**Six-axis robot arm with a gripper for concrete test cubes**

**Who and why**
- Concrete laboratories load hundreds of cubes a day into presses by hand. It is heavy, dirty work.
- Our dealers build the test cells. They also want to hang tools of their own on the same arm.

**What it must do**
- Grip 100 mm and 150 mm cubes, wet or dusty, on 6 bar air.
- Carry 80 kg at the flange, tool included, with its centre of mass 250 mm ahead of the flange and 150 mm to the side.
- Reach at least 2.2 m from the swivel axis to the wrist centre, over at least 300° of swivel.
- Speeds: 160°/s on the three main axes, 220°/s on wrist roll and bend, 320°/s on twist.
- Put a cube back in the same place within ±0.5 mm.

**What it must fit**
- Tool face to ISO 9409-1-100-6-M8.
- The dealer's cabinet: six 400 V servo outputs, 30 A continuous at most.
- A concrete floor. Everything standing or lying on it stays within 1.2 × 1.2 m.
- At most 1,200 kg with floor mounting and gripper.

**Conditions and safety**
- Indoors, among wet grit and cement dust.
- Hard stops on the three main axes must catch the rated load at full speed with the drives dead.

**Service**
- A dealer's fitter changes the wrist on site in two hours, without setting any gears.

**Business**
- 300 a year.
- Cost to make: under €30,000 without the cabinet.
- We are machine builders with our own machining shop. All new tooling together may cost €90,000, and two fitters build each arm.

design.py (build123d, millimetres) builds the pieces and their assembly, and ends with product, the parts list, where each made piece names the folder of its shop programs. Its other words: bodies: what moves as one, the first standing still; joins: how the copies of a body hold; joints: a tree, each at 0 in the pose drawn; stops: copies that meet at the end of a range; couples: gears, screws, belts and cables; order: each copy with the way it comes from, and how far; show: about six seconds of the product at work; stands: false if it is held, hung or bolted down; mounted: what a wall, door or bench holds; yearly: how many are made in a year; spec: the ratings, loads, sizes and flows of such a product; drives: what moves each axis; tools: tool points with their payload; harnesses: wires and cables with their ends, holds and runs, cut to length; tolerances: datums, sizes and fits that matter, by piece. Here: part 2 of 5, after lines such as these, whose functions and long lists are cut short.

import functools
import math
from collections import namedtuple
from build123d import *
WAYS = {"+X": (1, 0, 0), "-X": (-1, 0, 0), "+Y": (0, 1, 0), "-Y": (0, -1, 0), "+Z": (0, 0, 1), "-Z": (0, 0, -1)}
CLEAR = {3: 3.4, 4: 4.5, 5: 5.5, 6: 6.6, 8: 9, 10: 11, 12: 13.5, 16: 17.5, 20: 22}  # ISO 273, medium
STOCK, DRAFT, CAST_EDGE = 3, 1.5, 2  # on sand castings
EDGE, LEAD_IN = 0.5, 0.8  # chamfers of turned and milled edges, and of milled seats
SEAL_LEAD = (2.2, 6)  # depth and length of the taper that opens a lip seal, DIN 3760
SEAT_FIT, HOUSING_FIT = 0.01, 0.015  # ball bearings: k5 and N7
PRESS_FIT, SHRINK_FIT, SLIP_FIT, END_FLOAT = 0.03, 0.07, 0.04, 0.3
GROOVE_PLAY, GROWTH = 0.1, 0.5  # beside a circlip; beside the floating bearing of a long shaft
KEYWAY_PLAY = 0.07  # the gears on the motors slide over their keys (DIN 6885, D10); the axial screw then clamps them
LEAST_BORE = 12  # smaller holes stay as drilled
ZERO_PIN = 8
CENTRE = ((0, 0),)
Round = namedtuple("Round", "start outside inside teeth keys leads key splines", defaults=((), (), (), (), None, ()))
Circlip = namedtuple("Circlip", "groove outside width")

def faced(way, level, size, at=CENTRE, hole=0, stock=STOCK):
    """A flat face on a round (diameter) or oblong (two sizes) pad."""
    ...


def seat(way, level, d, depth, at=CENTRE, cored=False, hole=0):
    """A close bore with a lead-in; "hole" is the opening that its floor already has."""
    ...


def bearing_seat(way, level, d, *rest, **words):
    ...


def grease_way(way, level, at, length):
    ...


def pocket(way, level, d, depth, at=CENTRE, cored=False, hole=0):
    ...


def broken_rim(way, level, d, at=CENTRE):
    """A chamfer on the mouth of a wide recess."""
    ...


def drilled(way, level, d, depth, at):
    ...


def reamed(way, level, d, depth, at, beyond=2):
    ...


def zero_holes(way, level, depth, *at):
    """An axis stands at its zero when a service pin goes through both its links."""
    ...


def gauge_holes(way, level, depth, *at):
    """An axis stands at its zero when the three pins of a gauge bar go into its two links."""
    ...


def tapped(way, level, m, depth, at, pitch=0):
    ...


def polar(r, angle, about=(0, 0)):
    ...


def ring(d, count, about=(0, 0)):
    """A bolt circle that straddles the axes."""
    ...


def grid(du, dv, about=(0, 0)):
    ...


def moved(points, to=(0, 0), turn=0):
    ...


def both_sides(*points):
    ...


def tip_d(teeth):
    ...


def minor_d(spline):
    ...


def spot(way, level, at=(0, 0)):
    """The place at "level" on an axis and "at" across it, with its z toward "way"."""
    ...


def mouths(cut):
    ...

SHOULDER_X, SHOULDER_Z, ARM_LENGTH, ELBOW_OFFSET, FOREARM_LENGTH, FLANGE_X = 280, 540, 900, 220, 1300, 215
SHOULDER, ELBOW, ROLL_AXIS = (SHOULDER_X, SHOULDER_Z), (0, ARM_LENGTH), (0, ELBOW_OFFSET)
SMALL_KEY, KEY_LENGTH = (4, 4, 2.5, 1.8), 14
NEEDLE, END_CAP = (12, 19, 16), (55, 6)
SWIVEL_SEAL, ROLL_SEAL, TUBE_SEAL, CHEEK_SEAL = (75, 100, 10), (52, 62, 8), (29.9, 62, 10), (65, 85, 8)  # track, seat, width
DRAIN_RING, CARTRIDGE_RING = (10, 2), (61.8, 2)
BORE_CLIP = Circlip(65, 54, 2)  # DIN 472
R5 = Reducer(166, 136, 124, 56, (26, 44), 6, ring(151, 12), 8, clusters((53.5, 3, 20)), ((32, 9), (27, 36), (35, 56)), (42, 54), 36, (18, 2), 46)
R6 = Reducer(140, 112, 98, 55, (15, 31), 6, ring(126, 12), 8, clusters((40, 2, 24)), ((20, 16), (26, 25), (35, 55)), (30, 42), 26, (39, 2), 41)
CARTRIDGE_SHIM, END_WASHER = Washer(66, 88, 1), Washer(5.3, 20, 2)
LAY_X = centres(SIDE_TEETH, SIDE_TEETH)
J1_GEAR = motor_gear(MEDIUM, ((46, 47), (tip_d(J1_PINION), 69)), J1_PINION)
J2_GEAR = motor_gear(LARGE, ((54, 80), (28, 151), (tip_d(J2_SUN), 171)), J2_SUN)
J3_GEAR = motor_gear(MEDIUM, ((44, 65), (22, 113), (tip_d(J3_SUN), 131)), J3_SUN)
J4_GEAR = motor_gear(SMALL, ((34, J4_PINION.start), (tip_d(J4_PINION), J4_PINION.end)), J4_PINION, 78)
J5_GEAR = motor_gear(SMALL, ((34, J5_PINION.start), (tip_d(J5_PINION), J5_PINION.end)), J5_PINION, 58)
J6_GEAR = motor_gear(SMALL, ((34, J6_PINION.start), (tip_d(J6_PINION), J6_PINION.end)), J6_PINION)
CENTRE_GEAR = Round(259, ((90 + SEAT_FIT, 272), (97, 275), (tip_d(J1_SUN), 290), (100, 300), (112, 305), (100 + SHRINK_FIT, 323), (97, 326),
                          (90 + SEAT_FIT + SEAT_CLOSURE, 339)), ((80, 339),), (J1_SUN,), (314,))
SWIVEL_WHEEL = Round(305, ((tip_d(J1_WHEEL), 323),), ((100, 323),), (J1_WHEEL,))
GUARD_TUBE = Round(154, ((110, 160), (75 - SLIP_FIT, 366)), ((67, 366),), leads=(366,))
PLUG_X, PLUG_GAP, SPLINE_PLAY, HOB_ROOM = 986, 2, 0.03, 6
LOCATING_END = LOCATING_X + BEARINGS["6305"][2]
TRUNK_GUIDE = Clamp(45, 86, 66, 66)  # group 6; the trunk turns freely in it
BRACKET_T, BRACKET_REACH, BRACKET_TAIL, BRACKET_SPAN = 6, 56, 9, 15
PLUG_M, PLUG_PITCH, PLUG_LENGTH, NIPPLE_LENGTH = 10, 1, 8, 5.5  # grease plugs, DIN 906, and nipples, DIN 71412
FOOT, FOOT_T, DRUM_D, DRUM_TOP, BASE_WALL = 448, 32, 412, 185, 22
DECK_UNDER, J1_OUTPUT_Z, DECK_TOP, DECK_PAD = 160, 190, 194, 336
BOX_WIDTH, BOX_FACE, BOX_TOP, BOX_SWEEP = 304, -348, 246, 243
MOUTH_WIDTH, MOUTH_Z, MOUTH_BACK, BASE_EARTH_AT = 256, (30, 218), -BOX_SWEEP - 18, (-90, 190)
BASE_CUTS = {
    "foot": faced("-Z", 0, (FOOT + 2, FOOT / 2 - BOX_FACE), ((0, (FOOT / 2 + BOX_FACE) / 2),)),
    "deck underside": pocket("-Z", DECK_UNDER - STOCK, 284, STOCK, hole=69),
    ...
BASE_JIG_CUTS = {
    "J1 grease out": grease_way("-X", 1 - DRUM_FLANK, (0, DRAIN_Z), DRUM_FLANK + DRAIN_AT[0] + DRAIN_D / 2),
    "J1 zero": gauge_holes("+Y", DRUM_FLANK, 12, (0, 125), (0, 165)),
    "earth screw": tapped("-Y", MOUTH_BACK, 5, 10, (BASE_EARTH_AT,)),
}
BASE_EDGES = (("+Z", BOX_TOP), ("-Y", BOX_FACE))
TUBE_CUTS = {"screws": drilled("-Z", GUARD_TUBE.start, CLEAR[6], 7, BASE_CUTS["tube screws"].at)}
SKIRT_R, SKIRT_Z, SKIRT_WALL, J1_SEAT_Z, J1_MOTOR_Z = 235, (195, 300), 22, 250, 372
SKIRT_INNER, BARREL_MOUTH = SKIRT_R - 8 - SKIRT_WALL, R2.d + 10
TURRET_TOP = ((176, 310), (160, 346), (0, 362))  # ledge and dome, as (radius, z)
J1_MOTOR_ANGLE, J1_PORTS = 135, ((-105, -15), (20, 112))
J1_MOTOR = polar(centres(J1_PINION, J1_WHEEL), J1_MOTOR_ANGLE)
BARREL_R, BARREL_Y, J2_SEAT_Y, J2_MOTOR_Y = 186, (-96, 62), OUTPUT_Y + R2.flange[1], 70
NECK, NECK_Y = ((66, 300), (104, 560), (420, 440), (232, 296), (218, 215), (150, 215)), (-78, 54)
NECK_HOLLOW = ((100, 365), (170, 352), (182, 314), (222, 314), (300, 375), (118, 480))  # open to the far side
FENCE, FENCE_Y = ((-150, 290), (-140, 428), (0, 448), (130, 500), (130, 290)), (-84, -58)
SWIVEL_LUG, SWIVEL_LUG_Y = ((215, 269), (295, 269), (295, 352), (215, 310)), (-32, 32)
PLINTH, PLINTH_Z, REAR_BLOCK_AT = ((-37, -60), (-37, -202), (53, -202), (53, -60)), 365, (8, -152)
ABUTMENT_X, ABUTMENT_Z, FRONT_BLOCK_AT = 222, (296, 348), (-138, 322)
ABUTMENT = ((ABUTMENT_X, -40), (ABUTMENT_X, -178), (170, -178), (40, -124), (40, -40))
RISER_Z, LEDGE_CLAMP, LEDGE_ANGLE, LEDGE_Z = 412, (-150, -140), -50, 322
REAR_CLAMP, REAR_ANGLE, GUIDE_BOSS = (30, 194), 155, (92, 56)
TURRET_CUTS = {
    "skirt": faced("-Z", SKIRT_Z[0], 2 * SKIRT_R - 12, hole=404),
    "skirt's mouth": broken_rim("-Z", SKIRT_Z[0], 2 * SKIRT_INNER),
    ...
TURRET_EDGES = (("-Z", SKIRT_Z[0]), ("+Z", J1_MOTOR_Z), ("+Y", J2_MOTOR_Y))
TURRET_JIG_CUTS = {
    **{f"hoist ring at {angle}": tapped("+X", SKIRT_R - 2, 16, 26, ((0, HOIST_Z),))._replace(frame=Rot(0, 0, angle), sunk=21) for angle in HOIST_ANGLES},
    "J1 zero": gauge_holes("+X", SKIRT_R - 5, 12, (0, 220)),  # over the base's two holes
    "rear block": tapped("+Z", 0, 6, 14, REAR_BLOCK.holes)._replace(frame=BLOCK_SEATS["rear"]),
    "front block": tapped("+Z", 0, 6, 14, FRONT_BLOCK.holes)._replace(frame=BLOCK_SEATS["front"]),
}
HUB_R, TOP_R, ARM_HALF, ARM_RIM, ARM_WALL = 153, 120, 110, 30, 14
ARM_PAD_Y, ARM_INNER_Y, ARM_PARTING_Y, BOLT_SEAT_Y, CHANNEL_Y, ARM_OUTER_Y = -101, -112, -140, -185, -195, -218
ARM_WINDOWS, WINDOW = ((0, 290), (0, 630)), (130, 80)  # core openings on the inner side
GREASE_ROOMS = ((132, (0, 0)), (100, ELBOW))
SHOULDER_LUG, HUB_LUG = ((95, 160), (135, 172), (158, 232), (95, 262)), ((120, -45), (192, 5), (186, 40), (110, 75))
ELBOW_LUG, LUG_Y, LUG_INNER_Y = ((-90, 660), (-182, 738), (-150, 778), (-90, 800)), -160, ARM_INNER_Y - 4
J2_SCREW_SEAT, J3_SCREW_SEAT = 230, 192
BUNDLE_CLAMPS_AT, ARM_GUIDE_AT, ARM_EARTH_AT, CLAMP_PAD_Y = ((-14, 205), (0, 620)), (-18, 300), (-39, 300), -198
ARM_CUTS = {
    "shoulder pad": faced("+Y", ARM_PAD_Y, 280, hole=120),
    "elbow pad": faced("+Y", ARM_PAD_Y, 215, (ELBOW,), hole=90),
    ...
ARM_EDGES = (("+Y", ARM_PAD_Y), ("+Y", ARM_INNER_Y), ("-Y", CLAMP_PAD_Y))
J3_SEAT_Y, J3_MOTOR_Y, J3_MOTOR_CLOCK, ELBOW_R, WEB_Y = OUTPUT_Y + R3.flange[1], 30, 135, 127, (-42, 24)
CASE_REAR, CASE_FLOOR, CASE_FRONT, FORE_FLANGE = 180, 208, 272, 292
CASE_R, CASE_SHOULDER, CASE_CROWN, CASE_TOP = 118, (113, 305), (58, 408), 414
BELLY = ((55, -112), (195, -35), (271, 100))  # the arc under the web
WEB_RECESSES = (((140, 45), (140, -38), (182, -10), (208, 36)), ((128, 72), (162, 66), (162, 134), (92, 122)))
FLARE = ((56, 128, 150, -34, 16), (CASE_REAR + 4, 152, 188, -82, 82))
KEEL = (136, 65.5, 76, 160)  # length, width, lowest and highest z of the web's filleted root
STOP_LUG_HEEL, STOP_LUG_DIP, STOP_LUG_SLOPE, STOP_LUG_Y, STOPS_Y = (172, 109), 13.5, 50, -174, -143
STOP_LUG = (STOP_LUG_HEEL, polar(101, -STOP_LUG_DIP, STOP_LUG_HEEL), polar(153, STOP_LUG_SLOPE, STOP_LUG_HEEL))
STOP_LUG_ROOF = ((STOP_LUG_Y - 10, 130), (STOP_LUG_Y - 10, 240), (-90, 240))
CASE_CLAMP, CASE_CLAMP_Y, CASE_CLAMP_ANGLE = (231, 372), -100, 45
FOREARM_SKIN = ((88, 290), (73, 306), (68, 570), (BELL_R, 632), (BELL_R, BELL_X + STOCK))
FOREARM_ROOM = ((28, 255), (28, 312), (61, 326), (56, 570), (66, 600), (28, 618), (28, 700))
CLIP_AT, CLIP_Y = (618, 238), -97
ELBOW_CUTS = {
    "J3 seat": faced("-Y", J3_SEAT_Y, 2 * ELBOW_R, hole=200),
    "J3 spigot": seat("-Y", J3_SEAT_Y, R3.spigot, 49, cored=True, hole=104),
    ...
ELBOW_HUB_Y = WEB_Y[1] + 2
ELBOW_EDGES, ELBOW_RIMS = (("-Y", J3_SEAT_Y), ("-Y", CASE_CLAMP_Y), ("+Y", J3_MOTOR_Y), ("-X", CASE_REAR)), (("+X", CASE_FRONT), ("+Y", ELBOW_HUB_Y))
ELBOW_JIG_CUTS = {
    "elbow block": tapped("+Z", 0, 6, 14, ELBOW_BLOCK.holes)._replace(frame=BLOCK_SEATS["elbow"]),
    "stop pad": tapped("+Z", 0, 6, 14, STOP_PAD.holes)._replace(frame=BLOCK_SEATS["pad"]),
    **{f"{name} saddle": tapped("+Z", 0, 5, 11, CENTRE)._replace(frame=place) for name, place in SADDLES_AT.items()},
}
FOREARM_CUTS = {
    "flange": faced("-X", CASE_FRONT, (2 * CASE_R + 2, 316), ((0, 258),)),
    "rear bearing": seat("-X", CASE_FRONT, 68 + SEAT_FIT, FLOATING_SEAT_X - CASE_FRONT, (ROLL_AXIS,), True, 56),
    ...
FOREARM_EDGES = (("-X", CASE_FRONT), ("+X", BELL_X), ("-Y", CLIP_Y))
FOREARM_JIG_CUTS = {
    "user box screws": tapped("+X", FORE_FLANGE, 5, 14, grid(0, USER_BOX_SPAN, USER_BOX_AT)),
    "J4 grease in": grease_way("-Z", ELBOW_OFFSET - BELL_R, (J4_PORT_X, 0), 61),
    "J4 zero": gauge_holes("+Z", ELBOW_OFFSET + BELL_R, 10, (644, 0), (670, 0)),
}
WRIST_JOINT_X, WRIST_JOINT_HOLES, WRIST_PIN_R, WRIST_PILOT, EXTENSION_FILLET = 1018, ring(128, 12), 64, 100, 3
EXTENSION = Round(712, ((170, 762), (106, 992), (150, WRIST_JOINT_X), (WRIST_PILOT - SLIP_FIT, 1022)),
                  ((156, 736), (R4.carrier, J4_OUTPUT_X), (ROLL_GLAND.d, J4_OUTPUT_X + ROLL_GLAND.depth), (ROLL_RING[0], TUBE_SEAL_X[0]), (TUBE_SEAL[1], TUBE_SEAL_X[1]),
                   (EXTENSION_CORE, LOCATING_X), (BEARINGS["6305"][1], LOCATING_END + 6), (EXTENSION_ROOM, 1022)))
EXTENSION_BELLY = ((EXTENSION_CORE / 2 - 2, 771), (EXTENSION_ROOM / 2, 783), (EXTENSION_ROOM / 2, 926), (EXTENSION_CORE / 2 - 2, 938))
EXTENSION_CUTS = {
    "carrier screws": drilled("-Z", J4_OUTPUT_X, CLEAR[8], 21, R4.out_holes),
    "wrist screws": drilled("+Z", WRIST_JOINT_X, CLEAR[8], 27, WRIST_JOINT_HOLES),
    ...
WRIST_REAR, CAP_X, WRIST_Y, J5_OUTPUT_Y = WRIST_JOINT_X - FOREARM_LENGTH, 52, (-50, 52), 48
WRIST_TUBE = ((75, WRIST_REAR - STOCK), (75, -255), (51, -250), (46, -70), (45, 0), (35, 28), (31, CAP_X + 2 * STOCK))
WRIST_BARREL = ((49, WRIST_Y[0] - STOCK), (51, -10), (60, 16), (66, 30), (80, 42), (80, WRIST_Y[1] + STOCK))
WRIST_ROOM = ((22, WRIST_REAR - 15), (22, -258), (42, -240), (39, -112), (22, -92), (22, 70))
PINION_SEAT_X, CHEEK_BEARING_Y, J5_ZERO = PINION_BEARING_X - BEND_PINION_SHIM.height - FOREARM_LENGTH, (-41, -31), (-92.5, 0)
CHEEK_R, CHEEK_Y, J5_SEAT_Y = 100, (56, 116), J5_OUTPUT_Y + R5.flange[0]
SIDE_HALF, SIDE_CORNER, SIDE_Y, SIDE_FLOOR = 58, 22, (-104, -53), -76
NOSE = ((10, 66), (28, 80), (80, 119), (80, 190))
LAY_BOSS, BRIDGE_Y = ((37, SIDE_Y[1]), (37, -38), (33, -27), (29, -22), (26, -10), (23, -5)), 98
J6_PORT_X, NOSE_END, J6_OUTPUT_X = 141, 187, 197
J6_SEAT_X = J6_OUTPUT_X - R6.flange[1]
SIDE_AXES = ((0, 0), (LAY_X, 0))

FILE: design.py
SIDE_HOLES = grid(LAY_X + 80, 80, (LAY_X / 2, 0)) + grid(0, 100, (LAY_X / 2, 0))
ROUND_COVER_HOLES, CARTRIDGE_HOLES, WRIST_CLIP_AT, WRIST_CLIP_Y = ring(185, 8), ring(77, 4), (155, 76), -84

WRIST_CUTS = {
    "flange": faced("-X", WRIST_REAR, 152, hole=90),
    "pilot": seat("-X", WRIST_REAR, WRIST_PILOT, 5, cored=True, hole=44),
    "middle bearing": bearing_seat("-X", WRIST_REAR + 5, 55, 13, cored=True, hole=44),
    "flange screws": tapped("-X", WRIST_REAR, 8, 17, WRIST_JOINT_HOLES),
    "flange pin": reamed("-X", WRIST_REAR, 8, 10, ((0, WRIST_PIN_R),)),
    "cap face": pocket("+X", CAP_X + 17, 65, 17, hole=44),
    "pinion bearing": seat("+X", CAP_X, END_CAP[0], CAP_X - PINION_SEAT_X, hole=44),
    "J5 face": faced("+Y", WRIST_Y[1], 162, hole=110),
    "J5 pilot": seat("+Y", WRIST_Y[1], R5.carrier, 4, cored=True, hole=86),
    "bevel room": pocket("+Y", J5_OUTPUT_Y, 92, 35, cored=True, hole=56),
    "J5 screws": tapped("+Y", J5_OUTPUT_Y, 8, 16, moved(R5.out_holes, turn=180))._replace(drilled=18),  # short of the grease
    "J5 zero": zero_holes("+Y", 47, 12, J5_ZERO),
    "near face": faced("-Y", WRIST_Y[0], 100, hole=72),
    "cheek seal": seat("-Y", WRIST_Y[0], CHEEK_SEAL[1], CHEEK_SEAL[2], cored=True, hole=72),
    "cheek bearing": bearing_seat("-Y", WRIST_Y[0] + CHEEK_SEAL[2], 78, CHEEK_BEARING_Y[1] - WRIST_Y[0] - CHEEK_SEAL[2], cored=True, hole=56),
    "cartridge room": pocket("-Y", CHEEK_BEARING_Y[1], 70, 1.5, hole=56),
}
# Grease for J5 enters at the round cover, passes the reducer and the open bearing of its bevel wheel, and leaves from the bevels' room
WRIST_JIG_CUTS = {"bevel grease in": grease_way("-Z", -51, (0, -18), 28), "J5 grease out": grease_way("+Z", 51, (0, -18), 28)}
FORK_CUTS = {
    "cheek face": faced("+Y", CHEEK_Y[1], 2 * CHEEK_R + 2, hole=160),
    "cover pilot": seat("+Y", CHEEK_Y[1], 170, CHEEK_Y[1] - J5_SEAT_Y, cored=True, hole=130),
    "J5 spigot": seat("+Y", J5_SEAT_Y, R5.spigot, 22, cored=True, hole=R5.spigot),
    "J5 case screws": tapped("+Y", J5_SEAT_Y, 6, 20, R5.case_holes),
    "round cover screws": tapped("+Y", CHEEK_Y[1], 5, 13, ROUND_COVER_HOLES),
    "J5 zero": zero_holes("+Y", CHEEK_Y[1], CHEEK_Y[1] - CHEEK_Y[0] + 2, J5_ZERO),
    "side face": faced("-Y", SIDE_Y[0], (LAY_X + 2 * SIDE_HALF + 4, 2 * SIDE_HALF + 4), ((LAY_X / 2, 0),)),
    "side gear room": pocket("-Y", SIDE_Y[0], 98, SIDE_FLOOR - SIDE_Y[0], SIDE_AXES, True, 54),
    "cartridges": seat("-Y", SIDE_FLOOR, CHEEK_SEAL[0], 36, SIDE_AXES, True),
    "cartridge nose room": pocket("-Y", SIDE_FLOOR + 36, 61, 10, SIDE_AXES[1:]),
    "pinion room": pocket("-Y", SIDE_FLOOR + 46, 45, 13, SIDE_AXES[1:]),
    "pinion toe room": pocket("-Y", SIDE_FLOOR + 59, 36, 4, SIDE_AXES[1:]),
    "cartridge screws": tapped("-Y", SIDE_FLOOR, 5, 13, sum((moved(CARTRIDGE_HOLES, at) for at in SIDE_AXES), ())),
    "side cover screws": tapped("-Y", SIDE_Y[0], 5, 13, SIDE_HOLES),
    "clip pad": pocket("-Y", WRIST_CLIP_Y - STOCK, 42, STOCK, (WRIST_CLIP_AT,)),
    "clip screws": tapped("-Y", WRIST_CLIP_Y, 6, 14, grid(0, BRACKET_SPAN, WRIST_CLIP_AT)),
    "nose": faced("+X", NOSE_END, 162, hole=136),
    "J6 flange room": pocket("+X", NOSE_END, R6.d + 3, NOSE_END - J6_SEAT_X, cored=True, hole=106),
    "J6 flange room's rim": broken_rim("+X", NOSE_END, R6.d + 3),
    "J6 spigot": seat("+X", J6_SEAT_X, R6.spigot, 26, cored=True, hole=45),
    "bevel room": pocket("+X", 140, 51, 43, cored=True),
    "J6 bearing": seat("+X", 140, 62 + SEAT_FIT, 18, hole=51),
    "J6 case screws": tapped("+X", J6_SEAT_X, 6, 16, R6.case_holes),
}
FORK_EDGES = (("+Y", CHEEK_Y[1]), ("-Y", SIDE_Y[0]), ("-Y", WRIST_CLIP_Y), ("+X", NOSE_END))
FORK_JIG_CUTS = {
    "J6 grease in": grease_way("-Z", -NOSE[-1][0], (J6_PORT_X, 0), 28),
    "bevel grease in": grease_way("+Y", BRIDGE_Y, (115, 0), 76),  # it leaves through the open bearing and the reducer's outlet
    "J6 zero": gauge_holes("-Z", -NOSE[-1][0], 10, (128, 0), (156, 0)),
}
CARTRIDGE = Round(-CHEEK_BEARING_Y[1], ((60 - SEAT_FIT, GROWTH - CHEEK_BEARING_Y[0]), (CHEEK_SEAL[0] - SEAT_FIT, 77), (CARTRIDGE_SHIM.outside, 81), (56, 84)),
                  ((32 - HOUSING_FIT, 47), (27, 75), (32 - HOUSING_FIT, 84)))
CARTRIDGE_GLAND, CARTRIDGE_GLAND_Z = Circlip(CARTRIDGE_RING[0], CARTRIDGE_SHIM.bore, 2.7), 66
CARTRIDGE_CUTS = {"screws": drilled("+Z", 81, CLEAR[5], 5, CARTRIDGE_HOLES)}
ROUND_COVER = Round(113, ((170 - SLIP_FIT, CHEEK_Y[1]), (2 * CHEEK_R, 122), (168, 128)), ((26, 121 + END_FLOAT), (20, 123), (0, 128)))
ROUND_COVER_CUTS = {
    "screws": drilled("+Z", 122, CLEAR[5], 7, ROUND_COVER_HOLES),
    "J5 grease in": tapped("+Z", 128, PLUG_M, 18, ((65, 0),), PLUG_PITCH),
    "zero pin way": drilled("+Z", 122, CLEAR[ZERO_PIN], 7, (J5_ZERO,)),
}
SIDE_COVER_T, SIDE_COVER_CROWN, SIDE_CROWN, SIDE_BEVEL = 6, 14, (176, 88, 22), 5
SIDE_COVER_CUTS = {
    "screws": drilled("+Z", SIDE_COVER_T, CLEAR[5], 7, SIDE_HOLES),
    "grease ports": tapped("+Z", SIDE_COVER_CROWN, PLUG_M, 16, ((22, -34), (66, 34)), PLUG_PITCH),
    "gear screw rooms": pocket("-Z", 0, 24, 7, SIDE_AXES),
}

# Tool face to ISO 9409-1-100-6-M8
TOOL_HOLES, TOOL_PIN, TOOL_PILOT = ring(100, 6), ((50, 0),), 63
TOOL_FLANGE = Round(J6_OUTPUT_X - 3, ((125, FLANGE_X),), ((R6.carrier, J6_OUTPUT_X), (0, FLANGE_X - 6), (TOOL_PILOT, FLANGE_X)))
FLANGE_CUTS = {
    "heads": pocket("+Z", FLANGE_X, 14, 9, moved(R6.out_holes, turn=180)),
    "carrier screws": drilled("+Z", FLANGE_X - 9, CLEAR[8], 10, moved(R6.out_holes, turn=180)),
    "tool screws": tapped("+Z", FLANGE_X, 8, 11, TOOL_HOLES),
    "tool pin": reamed("+Z", FLANGE_X, 8, 10, TOOL_PIN),
}
FLANGE_R, FLANGE_DRAIN_X, FLANGE_DRAIN = TOOL_FLANGE.outside[0][0] / 2, 203.5, Rot(0, 0, 120)
FLANGE_JIG_CUTS = {  # spent grease leaves the J6 reducer through its open tail bearing
    "J6 zero": gauge_holes("-X", -FLANGE_R - 1, 10, (0, 206)),
    "drain mouth": drilled("-Z", J6_OUTPUT_X, 6, 7.5, CENTRE)._replace(angle=118),
    "J6 grease out": grease_way("+X", FLANGE_R, (0, FLANGE_DRAIN_X), 14)._replace(frame=FLANGE_DRAIN),
    "drain": drilled("+X", FLANGE_R, 5, FLANGE_R, ((0, FLANGE_DRAIN_X),))._replace(frame=FLANGE_DRAIN, angle=118),
}

# ---------------------------------------------------------------- Tool (from the flange, z up)

ADAPTER_T, POST, POST_WALL, POST_END, POST_FOOT = 16, 50, 3, -422, (100, 130, 10)
POST_BORE = 40  # through adapter, foot and deck
ADAPTER = Round(-ADAPTER_T, ((125, 0), (TOOL_PILOT - SLIP_FIT, 5)), ((POST_BORE, 5),))
ADAPTER_CUTS = {"screws": drilled("+Z", 0, CLEAR[8], ADAPTER_T + 1, TOOL_HOLES), "pin": reamed("+Z", 0, 8, 12, TOOL_PIN, beyond=1)}
POST_FOOT_HOLES = grid(70, 104)
POST_FOOT_CUTS = {"screws": drilled("+Z", POST_FOOT[2], CLEAR[8], POST_FOOT[2] + 1, POST_FOOT_HOLES)}
DECK_Z, DECK_T = POST_END - POST_FOOT[2], 15
HOOD_X, HOOD_WIDTH, HOOD_H, HOOD_T, HOOD_R, HOOD_LIFT = (52, 435), 250, 96, 1.5, 10, 4
HOOD_PORT, HOOD_PORT_AT = 8, (70, -50)
HANGER, HANGER_SCREWS_Z = (20, 20, 62), (-24, -66)  # the bars that carry the hood; screws from the deck's top
HANGERS_AT = grid(150, HOOD_WIDTH - 2 * HOOD_T - HANGER[1], (275, 0))
HOOD_HOLES = tuple((x, z) for x, y in HANGERS_AT if y > 0 for z in HANGER_SCREWS_Z)
GRIPPER, GRIPPER_X, GRIPPER_HOLES, FINGER = (118, 128, 40), 275, grid(104, 90), (100, 12, 72)
JAW, JAW_TIP, JAW_PAD, JAW_HOLES = (315, 16, 32), 540, (90, 5, 30), grid(60, 0)
JAW_GAP, JAW_SHUT, JAW_OPEN, JAW_Z = 150, 96, 158, -58
# Each jaw rides on a carriage of a size 20 profile rail, which takes the moment of the grip off the gripper's rods
RAIL, RAIL_X, RAIL_HOLES = (20, 240, 17.5), 388, grid(0, 60) + grid(0, 180)
CARRIAGE, CARRIAGE_GAP, CARRIAGE_HOLES = (44, 77.5, 30), 4.6, (32, 36)
CARRIAGE_Y, CARRIER_T = (JAW[1] - CARRIAGE_HOLES[1]) / 2, -JAW_Z - JAW[2] / 2 - CARRIAGE[2]  # y from the jaw's inner face
CARRIER = ((50, JAW[1]), (50, -2), (24, -18), (24, -36))
CARRIER_SCREWS = {"long": grid(CARRIAGE_HOLES[0], 0, (RAIL_X, JAW[1] / 2)), "short": grid(CARRIAGE_HOLES[0], 0, (RAIL_X, JAW[1] / 2 - CARRIAGE_HOLES[1])),
                  "outer": grid(84, 0, (RAIL_X, JAW[1] / 2))}
CARRIER_CUTS = {
    "carriage screws": drilled("-Z", 0, CLEAR[5], CARRIER_T + 1, CARRIER_SCREWS["long"] + CARRIER_SCREWS["short"]),
    "jaw screws": tapped("-Z", 0, 6, CARRIER_T + 2, CARRIER_SCREWS["outer"]),
}
DECK_HOLES = HANGERS_AT + moved(GRIPPER_HOLES, (GRIPPER_X, 0)) + moved(RAIL_HOLES, (RAIL_X, 0))
DECK_END, DECK_WINDOWS = 402, (((104, 62), grid(0, 152, (130, 0))), ((120, 50), grid(0, 168, (GRIPPER_X, 0))), ((170, 60), ((281, 0),)))
# Two twin cylinders lie back to back in the gripper, one for each finger
PISTONS_AT, PISTON_D, ROD_D, ROD_LENGTH, PISTON_T, AIR_BAR = grid(68, 0, (0, -GRIPPER[2] / 2)), 32, 16, 66, 10, 6
RACK, RACK_LENGTH, RACK_WAY = ((0.5, -6), (11, -6), (11, 6), (6, 6), (6, -3), (0.5, -3)), 110, (23, 13)
SILENCERS_AT, TOOL_CLIP_AT = grid(28, 0, (-20, -50)), (-100, -DECK_T / 2)
VALVE, VALVE_AT, VALVE_HOLES, MANIFOLD, MANIFOLD_AT = (60, 124, 44), (-20, 0), grid(0, 70), (48, 42, 60), (34, 41)
# The check valve covers both ports on the gripper's rear face, as (y, z); its screws are sunk, and bear 12 from that face.
CHECK_VALVE, CHECK_VALVE_AT, CHECK_HOLES, CHECK_SEAT = (20, 48, 16), (36, -32), ((19, -32), (41, -32)), 12
DECK_CUTS = {
    "post screws": tapped("+Z", 0, 8, DECK_T + 3, POST_FOOT_HOLES),
    "heads": pocket("+Z", 0, 11, 7, DECK_HOLES),
    "screws": drilled("+Z", -7, CLEAR[6], 9, DECK_HOLES),
    "valve screws": tapped("+Z", 0, 5, DECK_T + 2, moved(VALVE_HOLES, VALVE_AT)),
    "clip screws": tapped("-X", HOOD_X[0], 6, 13, grid(BRACKET_SPAN, 0, TOOL_CLIP_AT)),
}
HANGER_CUTS = {
    "deck screw": tapped("+Z", -DECK_T, 6, 14, CENTRE),
    "hood screws": tapped("-Y", -HANGER[1] / 2, 4, 9, tuple((0, z) for z in HANGER_SCREWS_Z)),
}
JAW_CUTS = {
    "screws": tapped("+Y", JAW[1], 8, JAW[1] + 3, moved(JAW_HOLES, (GRIPPER_X, 0))),
    "carriage screws": drilled("+Z", JAW[2] / 2, CLEAR[5], JAW[2] + 1, CARRIER_SCREWS["long"]),
    "carrier screws": drilled("+Z", JAW[2] / 2, CLEAR[6], JAW[2] + 1, CARRIER_SCREWS["outer"]),
}


# ---------------------------------------------------------------- Features that many pieces share


def outline(points, radius=0):
    """A polygon with rounded corners."""
    with BuildSketch(mode=Mode.PRIVATE) as sketch:
        with BuildLine():
            Polyline(*points, close=True)
        make_face()
        if radius:
            fillet(sketch.vertices(), radius)
    return sketch.sketch


def disc(d, at=(0, 0)):
    with BuildSketch(mode=Mode.PRIVATE) as sketch, Locations(at):
        Circle(d / 2)
    return sketch.sketch


def oblong(width, height, radius=0, at=(0, 0)):
    a, b, c, d = grid(width, height, at)
    return outline((a, c, d, b), radius)


def octagon(width, height, corner, at=(0, 0), radius=0):
    with BuildSketch(mode=Mode.PRIVATE) as sketch:
        with Locations(at):
            Rectangle(width, height)
        chamfer(sketch.vertices(), corner)
        if radius:
            fillet(sketch.vertices(), radius)
    return sketch.sketch


def across(axis, level):
    """The sketch plane square to an axis; its two coordinates are the other two, in the order x, y, z."""
    return {"X": Plane.YZ.offset(level), "Y": Plane.XZ.offset(-level), "Z": Plane.XY.offset(level)}[axis]


def prism(sketch, axis, start, end, draft=0, mode=Mode.ADD):
    """Extrudes a sketch along an axis, from one level to another."""
    way = WAYS[("+" if end > start else "-") + axis]
    face = (across(axis, start) * sketch).face()
    face = face if face.normal_at().dot(Vector(way)) > 0 else -face
    return extrude(face, abs(end - start), dir=way, taper=draft, mode=mode)


def drafted(sketch, axis, parting, ends, radius=0, draft=DRAFT):
    """A cast body that tapers from the parting toward each of its ends, where its edges are rounded."""
    with BuildPart(mode=Mode.PRIVATE) as body:
        for end in ends:
            prism(sketch, axis, parting, end, draft)
        for end in ends if radius else ():
            fillet(edges_at(body, axis, end), radius)
    return body.part


def edges_at(builder, axis, level):
    k = "XYZ".index(axis)
    return [e for e in builder.edges() if all(abs(tuple(e @ t)[k] - level) < 0.2 for t in (0, 0.3, 0.6, 1))]


def blend(builder, radius, *places):
    """Fillets the run of sharp inside corners that passes nearest to each place."""
    part, faces = builder.part, {}
    for face in part.faces():
        for edge in face.edges():
            faces.setdefault(edge, []).append(face)
    ends = {edge: (edge @ 0, edge @ 1) for edge in faces}

    def is_corner(edge):
        a, b = (faces[edge][k].normal_at(edge @ 0.5) for k in (0, -1))
        return a.dot(b) < 0.95 and part.is_inside(edge @ 0.5 + (a - b).normalized() * 0.3)

    corners = [next(filter(is_corner, sorted(faces, key=lambda e: e.distance_to(place)))) for place in places]
    for edge in corners:
        corners += [e for e in faces if any((a - b).length < 0.01 for a in ends[e] for b in ends[edge]) and e not in corners and is_corner(e)]
    fillet(corners, radius)


def open_edges(part, way, level):
    """The outline and the windows of the flat faces that look one way from one level: each outside edge, with the face that falls away from it."""
    up, faces = Vector(WAYS[way]), {}
    for face in part.faces():
        for edge in face.edges():
            faces.setdefault(edge, []).append(face)
    for face in part.faces().filter_by(Axis((0, 0, 0), up)):
        if face.normal_at().dot(up) > 0 and abs((face.center() - spot(way, level).position).dot(up)) < 0.01:
            for wire in (face.outer_wire(), *(w for w in face.inner_wires() if w.edges().filter_by(GeomType.LINE))):
                for edge in wire.edges():
                    flank = next(f for f in faces[edge] if f != face)
                    if (flank.center(CenterOf.MASS) - edge @ 0.5).dot(up) < 0 and flank.normal_at(edge @ 0.5).dot(up) < 0.9:
                        yield edge, flank


def break_edges(builder, *levels):
    """Chamfers the open edges of the faces at each (way, level); round pads get a revolved cut."""
    edges = {edge: way for way, level in levels for edge, _ in open_edges(builder.part, way, level)}
    chamfer([edge for edge in edges if not edge.is_closed], EDGE)
    for edge in (edge for edge in edges if edge.is_closed):
        r = edge.radius - EDGE
        cutter = hoop(((r - 1, 1), (r + 2, 1), (r + 2, -2)), Mode.PRIVATE)
        add(Plane(edge.arc_center, z_dir=WAYS[edges[edge]]) * cutter, mode=Mode.SUBTRACT)


def spun(profile, place=Location(), radius=0, mode=Mode.ADD):
    """Revolves (radius, z) points, closed to the axis, about the z of "place"; "radius" rounds the corners between the ends."""
    points = list(dict.fromkeys([(0, profile[0][1]), *profile, (0, profile[-1][1])]))
    with BuildSketch(mode=Mode.PRIVATE) as sketch:
        add(outline(points))
        if radius:
            fillet([v for v in sketch.vertices() if any(math.dist((v.X, v.Y), p) < 1e-6 for p in profile[1:-1])], radius)
    return revolve(place * (Plane.XZ * sketch.sketch), Axis.Z.located(place), mode=mode)


def hoop(points, mode=Mode.ADD):
    """Revolves a closed (radius, z) outline about z."""
    return revolve(Plane.XZ * outline(points), Axis.Z, mode=mode)


def band(inner_d, outer_d, start, end, mode=Mode.ADD):
    return hoop(((inner_d / 2, start), (outer_d / 2, start), (outer_d / 2, end), (inner_d / 2, end)), mode)


def holes(d, axis, start, end, places):
    with BuildSketch(across(axis, start), mode=Mode.PRIVATE) as sketch, Locations(*places):
        Circle(d / 2)
    extrude(sketch.sketch, abs(end - start), dir=WAYS[("+" if end > start else "-") + axis], mode=Mode.SUBTRACT)


def pilot_d(cut):
    """The drill that goes ahead of a tap or a reamer."""
    return {"tap": round(cut.d - cut.pitch + 0.001, 1), "ream": cut.d - 0.2}.get(cut.kind, cut.d)


def cut_profile(cut):
    """Half the section of a hole or bore, from its mouth down to the point of the drill."""
    r, small = cut.d / 2, pilot_d(cut) / 2
    point = small / math.tan(math.radians(cut.angle / 2))
    if cut.kind == "seat":
        return ((r + LEAD_IN, 0), (r, -LEAD_IN), (r, -cut.depth))
    if cut.kind == "rim":
        return ((r + LEAD_IN + 1, 1), (r - 1, -LEAD_IN - 1))
    if cut.kind == "pocket":
        return ((r, STOCK), (r, -cut.depth))
    mouth = ((cut.sunk / 2 + 2, 2), (r, r - cut.sunk / 2)) if cut.sunk else ((r, 0),)
    if cut.kind == "drill":
        return (*mouth, (r, -cut.depth), (0, -cut.depth - point))
    return (*mouth, (r, -cut.depth), (small, -cut.depth), (small, -cut.drilled), (0, -cut.drilled - point))


def machine(cuts):
    """Takes a piece's machined faces, bores and holes out of it, in the order of its list."""
    cutters = []
    for cut in cuts.values():
        with BuildPart(mode=Mode.PRIVATE) as cutter:
            if cut.kind != "face":
                spun(cut_profile(cut))
            elif isinstance(cut.d, tuple):
                prism(oblong(*(cut.d[::-1] if cut.way[1] == "X" else cut.d)), "Z", 0, cut.depth + 1)
            else:
                prism(disc(cut.d + 2), "Z", 0, cut.depth + 1)
        cutters += [mouth * cutter.solid() for mouth in mouths(cut)]
    if cutters:
        add(cutters, mode=Mode.SUBTRACT)


def cored_bores(cuts):
    """Adds the sand that stands in a casting's bores, which leaves stock on their walls and floors."""
    for cut in (c for c in cuts.values() if c.cored):
        for at in cut.at:
            spun(((cut.d / 2 - STOCK, 2 * STOCK), (cut.d / 2 - STOCK, STOCK - cut.depth)), spot(cut.way, cut.level, at))


def is_neck(steps, k, sign):
    """Whether a step is cut deeper than one on each side of it."""
    return 0 < k < len(steps) - 1 and all(sign * round(steps[k][0]) < max(sign * round(d) for d, _ in side) for side in (steps[:k], steps[k + 1:]))


def stepped(start, steps, end, sign, leads=()):
    """(radius, z) along a turned outside (sign 1) or bore (-1), with a chamfer on each open edge."""
    points, z = [], start
    for k, (d, to) in enumerate(steps):
        def open_edge(j, at):
            if sign < 0 and round(d) < LEAST_BORE:
                return False
            if not 0 <= j < len(steps):
                return at in (start, end)
            return sign * (round(d) - round(steps[j][0])) > 2 * EDGE and not is_neck(steps, j, sign)
        r = d / 2
        (fall, ahead), (drop, behind) = (SEAL_LEAD if at in leads else (EDGE, EDGE) for at in (z, to))
        points += [(r - sign * fall, z), (r, z + ahead)] if open_edge(k - 1, z) else [(r, z)]
        points += [(r, to - behind), (r - sign * drop, to)] if open_edge(k + 1, to) else [(r, to)]
        z = to
    return points


def turned(piece):
    """Revolves a stepped round piece, and cuts its teeth, splines and keyseats."""
    end = piece.outside[-1][1]
    spun(stepped(piece.start, piece.outside, end, 1, piece.leads))
    bore = stepped(piece.start, piece.inside, end, -1)
    solid = [k for k, (r, _) in enumerate(bore) if r == 0]
    for part in (bore[:solid[0]], bore[solid[-1] + 1:]) if solid else (bore,):
        if part:
            spun(part, mode=Mode.SUBTRACT)
    for teeth in piece.teeth + piece.splines:
        gap = prism(tooth_gap(teeth), "Z", teeth.start, teeth.end, mode=Mode.PRIVATE)
        with PolarLocations(0, teeth.count):
            add(gap, mode=Mode.SUBTRACT)
    for z in piece.keys:
        with BuildSketch(Plane(key_place(piece, z)), mode=Mode.PRIVATE) as slot:
            SlotOverall(KEY_LENGTH, SMALL_KEY[0])
        extrude(slot.sketch, SMALL_KEY[1], mode=Mode.SUBTRACT)


def key_place(piece, z):
    """The floor of the keyseat at z."""
    return spot("+X", round(next(d for d, to in piece.outside if to > z)) / 2 - SMALL_KEY[2], (0, z))


def keyed_bore(piece):
    """Diameter, start and end of the bore that takes a gear's key: the first on a motor's gear, else the last."""
    steps = [(d, start, end) for (d, end), start in zip(piece.inside, (piece.start, *(z for _, z in piece.inside)))]
    return steps[0 if piece.key else -1]


def keyway_size(key=None):
    """Width and depth of the keyway in a hub."""
    return (key[0] + KEYWAY_PLAY, key[3]) if key else (SMALL_KEY[0], SMALL_KEY[3])


def keyway(bore, start, end, key=None):
    width, depth = keyway_size(key)
    reach = bore / 2 + depth
    prism(oblong(reach, width, at=(reach / 2, 0)), "Z", start, end, mode=Mode.SUBTRACT)


def backlash(teeth):
    return 0.02 * teeth.module


def half_tooth(module, count, r, play):
    """Half the angle in degrees that a 20 degree involute tooth takes up at radius r."""
    pitch_r = module * count / 2
    involute = lambda radius: (lambda a: math.tan(a) - a)(math.acos(min(1, pitch_r * math.cos(math.radians(20)) / radius)))
    return math.degrees((math.pi * module / 2 - play) / (2 * pitch_r) + involute(pitch_r) - involute(r))


def tooth_gap(teeth):
    """The gap beside the tooth that stands on +x."""
    m, count = teeth.module, teeth.count
    root, tip = m * (count / 2 - 1.25), m * (count / 2 + 1.05)
    foot = max(root, m * count / 2 * math.cos(math.radians(20)))
    flank = [(r, half_tooth(m, count, r, backlash(teeth))) for r in (foot, (foot + tip) / 2, tip)]
    with BuildSketch(mode=Mode.PRIVATE) as gap:
        with BuildLine():
            sides = [polar(r, a) for r, a in flank], [polar(r, 360 / count - a) for r, a in flank]
            floor = polar(root, flank[0][1]), polar(root, 180 / count), polar(root, 360 / count - flank[0][1])
            for side, corner in zip(sides, floor[::2]):
                ThreePointArc(*side)
                if foot > root:
                    Line(side[0], corner)
            ThreePointArc(*floor)
            ThreePointArc(sides[0][2], polar(tip, 180 / count), sides[1][2])
        make_face()
    return gap.sketch


# ---------------------------------------------------------------- Castings: skin, cored rooms, machined piece


@functools.cache
def base_skin():
    with BuildPart() as skin:
        add(drafted(oblong(FOOT, FOOT, 24), "Z", -STOCK, (FOOT_T,), 4))
        add(drafted(disc(DRUM_D), "Z", -STOCK, (DRUM_TOP,), 14))
        prism(disc(DECK_PAD), "Z", DRUM_TOP, DECK_TOP + STOCK, 10)
        with BuildPart() as box:
            top = BOX_TOP + STOCK
            flare = top * math.tan(math.radians(DRAFT))
            prism(outline(both_sides((BOX_WIDTH / 2 + flare / 2, -STOCK)) + both_sides((BOX_WIDTH / 2 - flare / 2, top))[::-1]), "Y", BOX_FACE - STOCK, -100)
            spun(((BOX_SWEEP, DRUM_TOP - 4), (BOX_SWEEP + 3, top)), mode=Mode.SUBTRACT)
        blend(skin, 8, (0, DRUM_D / 2, FOOT_T))
        blend(skin, 4, (0, DECK_PAD / 2, DRUM_TOP), (0, -BOX_SWEEP, DRUM_TOP))
    return skin.part


@functools.cache
def base_rooms():
    with BuildPart() as rooms:
        inner = DRUM_D / 2 - BASE_WALL
        spun(((inner, -10), (inner - 4, DECK_UNDER - STOCK), (1, DECK_UNDER - STOCK)), radius=14)
        prism(oblong(MOUTH_WIDTH, 124, 12, (0, MOUTH_Z[0] + 62)), "Y", -300, -100)
        prism(oblong(MOUTH_WIDTH, MOUTH_Z[1] - MOUTH_Z[0], 12, (0, sum(MOUTH_Z) / 2)), "Y", BOX_FACE - 10, MOUTH_BACK)
        cored_bores(BASE_CUTS)
    return rooms.part


def make_base():
    with BuildPart() as base:
        add(base_skin())
        add(base_rooms(), mode=Mode.SUBTRACT)
        machine(BASE_CUTS | BASE_JIG_CUTS)
        break_edges(base, *BASE_EDGES)
    return base.part

@functools.cache
def turret_skin():
    neck = drafted(outline(NECK, 20), "Y", 0, NECK_Y, 12)
    with BuildPart() as shoulder:
        add([neck, drafted(disc(2 * BARREL_R, SHOULDER), "Y", 0, BARREL_Y, 10)])
        blend(shoulder, 8, (0, 0, SHOULDER_Z))
    with BuildPart() as skin:
        spun(((SKIRT_R - 8, SKIRT_Z[0] - STOCK), (SKIRT_R, SKIRT_Z[1]), *TURRET_TOP), Rot(0, 0, 90), 10)
        add(neck)
        blend(skin, 8, (0, 0, SHOULDER_Z))
        add(shoulder.part)
        prism(disc(270, SHOULDER), "Y", BARREL_Y[1], J2_MOTOR_Y + STOCK, 10)
        with BuildPart() as fence:
            add(drafted(outline(FENCE, 22), "Y", FENCE_Y[1], FENCE_Y[:1], 10))
            fillet(edges_at(fence, "Y", FENCE_Y[1]), CAST_EDGE)
        add(drafted(oblong(*GUIDE_BOSS, 8, (0, RISER_Z)), "Y", FENCE_Y[1], (-TRUNK_GUIDE.height / 2,), CAST_EDGE, draft=0))
        prism(outline(moved(ring(194, 4), J1_MOTOR, J1_MOTOR_ANGLE), 18), "Z", SKIRT_Z[1] - 20, J1_MOTOR_Z + STOCK)
        for at in (LEDGE_CLAMP, REAR_CLAMP):
            add(drafted(disc(74, at), "Z", SKIRT_Z[1] - 20, (LEDGE_Z + STOCK,), 8, draft=0))
        add(drafted(outline(PLINTH, 10), "Z", SKIRT_Z[1] - 10, (PLINTH_Z,), 4))
        add(drafted(outline(ABUTMENT, 8), "Z", FRONT_BLOCK_AT[1], ABUTMENT_Z, CAST_EDGE, draft=0))
        add(drafted(outline(SWIVEL_LUG, 4), "Y", 0, SWIVEL_LUG_Y, CAST_EDGE))
    return skin.part


@functools.cache
def turret_rooms():
    with BuildPart() as rooms:
        spun(((SKIRT_INNER, SKIRT_Z[0] - 6), (SKIRT_INNER, J1_SEAT_Z - STOCK), (1, J1_SEAT_Z - STOCK)), radius=4)
        with BuildSketch(mode=Mode.PRIVATE) as hollow:
            add(outline(NECK_HOLLOW))
            add(disc(2 * BARREL_R + 4, SHOULDER), mode=Mode.SUBTRACT)
            fillet(hollow.vertices(), 6)
        prism(hollow.sketch, "Y", NECK_Y[0] + 28, NECK_Y[1] + 10)
        with BuildPart() as mouth:  # the core flares, and so breaks the hollow's rim
            prism(offset(hollow.sketch, 1.5, mode=Mode.PRIVATE), "Y", NECK_Y[1] - 1.5, NECK_Y[1] + 10)
            chamfer(edges_at(mouth, "Y", NECK_Y[1] - 1.5), 2)
        spun(((40, J1_SEAT_Z - 10), (40, 356.5), (42, 358.5), (42, 372)))
        prism(disc(BARREL_MOUTH, SHOULDER), "Y", BARREL_Y[0] - 6, J2_SEAT_Y - STOCK)
        cored_bores(TURRET_CUTS)
    return rooms.part


def make_turret():
    with BuildPart() as turret:
        add(turret_skin())
        add(turret_rooms(), mode=Mode.SUBTRACT)
        machine(TURRET_CUTS | TURRET_JIG_CUTS)
        break_edges(turret, *TURRET_EDGES)
    return turret.part


def arm_outline(inset):
    with BuildSketch(mode=Mode.PRIVATE) as sketch:
        Circle(HUB_R - inset)
        with Locations(ELBOW):
            Circle(TOP_R - inset)
        Rectangle(2 * (ARM_HALF - inset), ARM_LENGTH, align=(Align.CENTER, Align.MIN))
        for radius, low, high in ((130, 20, 200), (500, 700, ARM_LENGTH - 10)):
            fillet(sketch.vertices().filter_by_position(Axis.Y, low, high), radius + inset)
    return sketch.sketch


@functools.cache
def lower_arm_skin():
    with BuildPart() as skin:
        add(drafted(arm_outline(0), "Y", ARM_PARTING_Y, (ARM_INNER_Y, ARM_OUTER_Y), 14, draft=3))
        add(drafted(arm_outline(ARM_RIM - 3), "Y", ARM_OUTER_Y - 1, (CHANNEL_Y,), 6, draft=14), mode=Mode.SUBTRACT)
        fillet(skin.faces().sort_by(Axis.Y)[0].inner_wires()[0].edges(), 6)
        for d, at in ((276, (0, 0)), (210, ELBOW)):
            prism(disc(d, at), "Y", ARM_INNER_Y - 6, ARM_PAD_Y + STOCK, 3)
        for lug in (SHOULDER_LUG, HUB_LUG, ELBOW_LUG):
            add(drafted(outline(lug, 10), "Y", ARM_PARTING_Y, (LUG_INNER_Y, LUG_Y), 5, draft=3))
        for at in (*BUNDLE_CLAMPS_AT, ARM_GUIDE_AT):
            prism(oblong(64, 38, 10, at), "Y", CHANNEL_Y, CLAMP_PAD_Y - STOCK, 10)
        blend(skin, 8, *((x, LUG_Y, z) for _, (x, z), _, _ in (SHOULDER_LUG, HUB_LUG, ELBOW_LUG)))
        blend(skin, 3, (0, ARM_INNER_Y, -HUB_R), (0, ARM_INNER_Y, ARM_LENGTH + TOP_R), *((x, CHANNEL_Y, z) for x, z in (*BUNDLE_CLAMPS_AT, ARM_GUIDE_AT)))
    return skin.part


@functools.cache
def lower_arm_rooms():
    with BuildPart() as rooms:
        with BuildSketch(mode=Mode.PRIVATE) as hollow:
            Rectangle(2 * (ARM_HALF - ARM_WALL - 2), ARM_LENGTH, align=(Align.CENTER, Align.MIN))
            Circle(HUB_R - ARM_WALL)
            add([disc(234), disc(200, ELBOW)], mode=Mode.SUBTRACT)
            fillet([v for v in hollow.vertices() if v.Y > 1], 12)
        prism(hollow.sketch, "Y", ARM_INNER_Y - ARM_WALL, CHANNEL_Y + ARM_WALL)
        fillet(edges_at(rooms, "Y", ARM_INNER_Y - ARM_WALL) + edges_at(rooms, "Y", CHANNEL_Y + ARM_WALL), 8)
        for d, at in GREASE_ROOMS:
            spun(((d / 2, 2 * STOCK), (d / 2, -72), (1, -72)), spot("+Y", ARM_PAD_Y, at), 10)
        for at in ARM_WINDOWS:
            prism(oblong(WINDOW[1], WINDOW[0], 36, at), "Y", ARM_PARTING_Y, ARM_INNER_Y + 6)
        cored_bores(ARM_CUTS)
    return rooms.part


def make_lower_arm():
    with BuildPart() as arm:
        add(lower_arm_skin())
        add(lower_arm_rooms(), mode=Mode.SUBTRACT)
        machine(ARM_CUTS)
        break_edges(arm, *ARM_EDGES)
        chamfer([edge for edge in edges_at(arm, "Y", CHANNEL_Y) if edge.geom_type == GeomType.CIRCLE and math.isclose(2 * edge.radius, J3_SCREW_SEAT)], EDGE)
    return arm.part


def case_outline():
    """The gear case and the forearm's flange, as (y, z): round about the roll axis, drawn up over the third motor."""
    with BuildSketch(mode=Mode.PRIVATE) as sketch:
        with BuildLine():
            side = [(CASE_R, ELBOW_OFFSET), CASE_SHOULDER, CASE_CROWN]
            Polyline(*side, (0, CASE_TOP), *[(-y, z) for y, z in side[::-1]])
            CenterArc(ROLL_AXIS, CASE_R, 180, 180)
        make_face()
        fillet(sketch.vertices().filter_by_position(Axis.Y, ELBOW_OFFSET + 1, CASE_TOP + 1), 24)
    return sketch.sketch


def on_gear_case(rib, radius):
    """The gear case, and a rib with the fillet round its root."""
    with BuildPart(mode=Mode.PRIVATE) as root:
        prism(case_outline(), "X", CASE_REAR - STOCK, CASE_FRONT + STOCK)
        add(rib)
        blend(root, radius, (CASE_REAR, *ROLL_AXIS))
    return root.part


def stop_lug():
    """A half pyramid that is blended into the gear case's flank."""
    with BuildPart(mode=Mode.PRIVATE) as lug:
        prism(outline(STOP_LUG), "Y", 0, STOP_LUG_Y, DRAFT)
        prism(outline(STOP_LUG_ROOF), "X", 0, CASE_FRONT, mode=Mode.SUBTRACT)
        fillet([edge for edge in lug.edges() if edge.center().Y < -1], 5)
        prism(case_outline(), "X", CASE_REAR - 30, CASE_FRONT + 30)
        blend(lug, 6, (CASE_FLOOR, -CASE_R, ELBOW_OFFSET))
        prism(disc(4 * CASE_R, ROLL_AXIS), "X", CASE_REAR - STOCK, CASE_FRONT + STOCK, mode=Mode.INTERSECT)
    return lug.part


@functools.cache
def elbow_housing_skin():
    with BuildSketch(mode=Mode.PRIVATE) as side:
        with BuildLine():
            ThreePointArc(*BELLY)
            Polyline(BELLY[2], (BELLY[2][0], 186), (150, 178), (40, 150), (-60, 100), BELLY[0])
        make_face()
        fillet(side.vertices(), 16)
    flare = loft([across("X", x) * oblong(far - near, high - low, 8, ((near + far) / 2, (low + high) / 2)) for x, low, high, near, far in FLARE], mode=Mode.PRIVATE)
    keel = prism(oblong(*KEEL[:2], 8, (CASE_REAR, sum(WEB_Y) / 2)), "Z", *KEEL[2:], mode=Mode.PRIVATE)
    with BuildPart() as skin:
        add(drafted(side.sketch, "Y", 0, WEB_Y, 8))
        add(on_gear_case(flare, 12))
        add(on_gear_case(keel, 10))
        for recess in WEB_RECESSES:
            add(drafted(outline(recess, 14), "Y", WEB_Y[0] - 1, (-16,), 5, draft=8), mode=Mode.SUBTRACT)
        add(drafted(outline(WEB_RECESSES[0], 14), "Y", WEB_Y[1] + 1, (6,), 5, draft=8), mode=Mode.SUBTRACT)
        add(drafted(disc(2 * ELBOW_R), "Y", 0, (J3_SEAT_Y - STOCK, ELBOW_HUB_Y)))
        prism(disc(208), "Y", WEB_Y[1], J3_MOTOR_Y + STOCK, 10)
        add(stop_lug())
        prism(disc(72, CASE_CLAMP), "Y", 0, CASE_CLAMP_Y - STOCK, DRAFT)
        blend(skin, 5, (ELBOW_R, WEB_Y[0], 0))
        blend(skin, 3, (CASE_CLAMP[0], CASE_CLAMP_Y, CASE_CLAMP[1]), (-ELBOW_R, J3_MOTOR_Y, 0))
    return skin.part


@functools.cache
def elbow_housing_rooms():
    with BuildPart() as rooms:
        with BuildSketch(mode=Mode.PRIVATE) as gears:
            add([disc(ELBOW_CUTS["J4 wheel room"].d - 2 * STOCK, ROLL_AXIS), oblong(140, 80, 16, (0, 274))])
        prism(gears.sketch, "X", CASE_FLOOR, CASE_FRONT + 10)
        cored_bores(ELBOW_CUTS)
    return rooms.part


def elbow_rims():
    """The chamfers round the gear case's front and the hub's back, as far as the stop lug and the web leave them free."""
    r, y = ELBOW_R - ELBOW_HUB_Y * math.tan(math.radians(DRAFT)) - EDGE, ELBOW_HUB_Y
    free = ((0, ELBOW_OFFSET + 5), (20, 0), (2 * CASE_R, 0), (2 * CASE_R, CASE_TOP + 5), (-2 * CASE_R, CASE_TOP + 5), (-2 * CASE_R, ELBOW_OFFSET + 5))
    with BuildPart(mode=Mode.PRIVATE) as rims:
        prism(outline(free), "X", CASE_FRONT - 2 * EDGE, CASE_FRONT + EDGE)
        prism(offset(case_outline(), EDGE, mode=Mode.PRIVATE), "X", CASE_FRONT - 2 * EDGE, CASE_FRONT + EDGE, 45, Mode.SUBTRACT)
        revolve(Rot(0, 60, 0) * outline(((r - 1, y + 1), (r + 2, y + 1), (r + 2, y - 2))), Axis.Y, 205)
    return rims.part


def make_elbow_housing():
    with BuildPart() as housing:
        add(elbow_housing_skin())
        add(elbow_housing_rooms(), mode=Mode.SUBTRACT)
        machine(ELBOW_CUTS | ELBOW_JIG_CUTS)
        break_edges(housing, *ELBOW_EDGES)
        add(elbow_rims(), mode=Mode.SUBTRACT)
    return housing.part


@functools.cache
def forearm_skin():
    with BuildPart() as skin:
        prism(case_outline(), "X", CASE_FRONT - STOCK, FORE_FLANGE)
        fillet(edges_at(skin, "X", FORE_FLANGE), 3)
        spun(FOREARM_SKIN, spot("+X", 0, ROLL_AXIS), 24)
        prism(oblong(44, 30, 7, CLIP_AT), "Y", -50, CLIP_Y - STOCK, 3)
        blend(skin, 4, (CLIP_AT[0], CLIP_Y, CLIP_AT[1]))
    return skin.part


@functools.cache
def forearm_rooms():
    with BuildPart() as rooms:
        spun(FOREARM_ROOM, spot("+X", 0, ROLL_AXIS), 6)
        cored_bores(FOREARM_CUTS)
    return rooms.part


def make_forearm():
    with BuildPart() as forearm:
        add(forearm_skin())
        add(forearm_rooms(), mode=Mode.SUBTRACT)
        machine(FOREARM_CUTS | FOREARM_JIG_CUTS)
        break_edges(forearm, *FOREARM_EDGES)
    return forearm.part


def make_forearm_extension():
    with BuildPart() as extension:
        turned(EXTENSION)
        fillet([e for e in extension.edges().filter_by(GeomType.CIRCLE) if math.isclose(2 * e.radius, EXTENSION.outside[1][0])], EXTENSION_FILLET)
        chamfer([max(edges_at(extension, "Z", z), key=lambda edge: edge.length) for _, z in EXTENSION.outside[:2]], EDGE)
        spun(EXTENSION_BELLY, radius=6, mode=Mode.SUBTRACT)
        band(BORE_CLIP.groove, BORE_CLIP.outside, LOCATING_END, LOCATING_END + BORE_CLIP.width + GROOVE_PLAY, Mode.SUBTRACT)
        machine(EXTENSION_CUTS)
    return extension.part


@functools.cache
def wrist_housing_skin():
    with BuildPart() as skin:
        spun(WRIST_TUBE, spot("+X", 0), 4)
        spun(WRIST_BARREL, spot("+Y", 0), 6)
        blend(skin, 5, (-CAP_X, 0, 0))
        blend(skin, 3, (CAP_X, 0, 0))
    return skin.part


@functools.cache
def wrist_housing_rooms():
    with BuildPart() as rooms:
        spun(WRIST_ROOM, spot("+X", 0), 6)
        prism(disc(56), "Y", *WRIST_Y)
        cored_bores(WRIST_CUTS)
    return rooms.part


def make_wrist_housing():
    with BuildPart() as housing:
        add(wrist_housing_skin())
        add(wrist_housing_rooms(), mode=Mode.SUBTRACT)
        machine(WRIST_CUTS | WRIST_JIG_CUTS)
    return housing.part


def side_outline(more=0):
    return octagon(LAY_X + 2 * (SIDE_HALF + more), 2 * (SIDE_HALF + more), SIDE_CORNER, (LAY_X / 2, 0), 14)


@functools.cache
def wrist_fork_skin():
    with BuildPart() as skin:
        spun(NOSE, spot("+X", 0) * Rot(0, 0, 180), 8)
        prism(disc(2 * CHEEK_R + 3), "Y", CHEEK_Y[0], CHEEK_Y[1] + STOCK, DRAFT)
        add(drafted(outline(((10, -97), (95, -90), (150, -45), (156, 0), (150, 45), (95, 90), (10, 97)), 24), "Y", CHEEK_Y[0], (BRIDGE_Y,), 14))
        prism(side_outline(1.5), "Y", SIDE_Y[1], SIDE_Y[0] - STOCK, DRAFT)
        spun(LAY_BOSS, spot("+Y", 0, (LAY_X, 0)), 3)
        prism(oblong(26, 38, 8, WRIST_CLIP_AT), "Y", -16, WRIST_CLIP_Y - STOCK, DRAFT)
        blend(skin, 8, (CHEEK_R, CHEEK_Y[1], 0))
        blend(skin, 3, (NOSE_END, 80, 0), (NOSE_END, 0, 80))
    return skin.part


@functools.cache
def wrist_fork_rooms():
    with BuildPart() as rooms:
        cored_bores(FORK_CUTS)
    return rooms.part


def make_wrist_fork():
    with BuildPart() as fork:
        add(wrist_fork_skin())
        add(wrist_fork_rooms(), mode=Mode.SUBTRACT)
        machine(FORK_CUTS | FORK_JIG_CUTS)
        break_edges(fork, *FORK_EDGES)
    return fork.part


# ---------------------------------------------------------------- Turned pieces and gears


def shaft(piece, cuts=None):
    with BuildPart() as part:
        turned(piece)
        machine(cuts or {})
    return part.part


def grooved(piece, circlip, *levels, cuts=None):
    with BuildPart() as part:
        turned(piece)
        for z in levels:
            band(circlip.groove, circlip.outside, z, z + circlip.width + GROOVE_PLAY, Mode.SUBTRACT)
        machine(cuts or {})
    return part.part


def keyed_gear(piece, cuts=None):
    with BuildPart() as gear:
        turned(piece)
        keyway(*keyed_bore(piece), piece.key)
        machine(cuts or {})
    return gear.part


def spline_bore(spline):
    """The corners of the broached hole that takes a spline."""
    radii = minor_d(spline) / 2, spline.module * spline.count / 2, tip_d(spline) / 2 - spline.module / 2, tip_d(spline) / 2 + 0.2 * spline.module
    flank = [(r, half_tooth(spline.module, spline.count, r, -SPLINE_PLAY)) for r in radii]
    return [polar(r, 360 * k / spline.count + side * half) for k in range(spline.count) for side in (-1, 1) for r, half in flank[::-side]]


def spline_sleeve(piece, spline):
    with BuildPart() as sleeve:
        turned(piece)
        prism(outline(spline_bore(spline)), "Z", piece.start, spline.end, mode=Mode.SUBTRACT)
    return sleeve.part


def make_centre_gear():
    return shaft(CENTRE_GEAR)


def make_j1_wheel():
    return keyed_gear(SWIVEL_WHEEL)


def make_sun_gear(teeth, bore):
    return keyed_gear(Round(teeth.start, ((tip_d(teeth), teeth.end),), ((bore, teeth.end),), (teeth,)))


def make_guard_tube():
    return shaft(GUARD_TUBE, TUBE_CUTS)


def make_j1_pinion():
    return keyed_gear(J1_GEAR)


def make_j2_input_gear():
    return keyed_gear(J2_GEAR)


def make_j3_input_gear():
    return keyed_gear(J3_GEAR)


def make_j4_pinion():
    return keyed_gear(J4_GEAR)


def make_j5_pinion():
    return keyed_gear(J5_GEAR)


def make_j6_pinion():
    return keyed_gear(J6_GEAR)
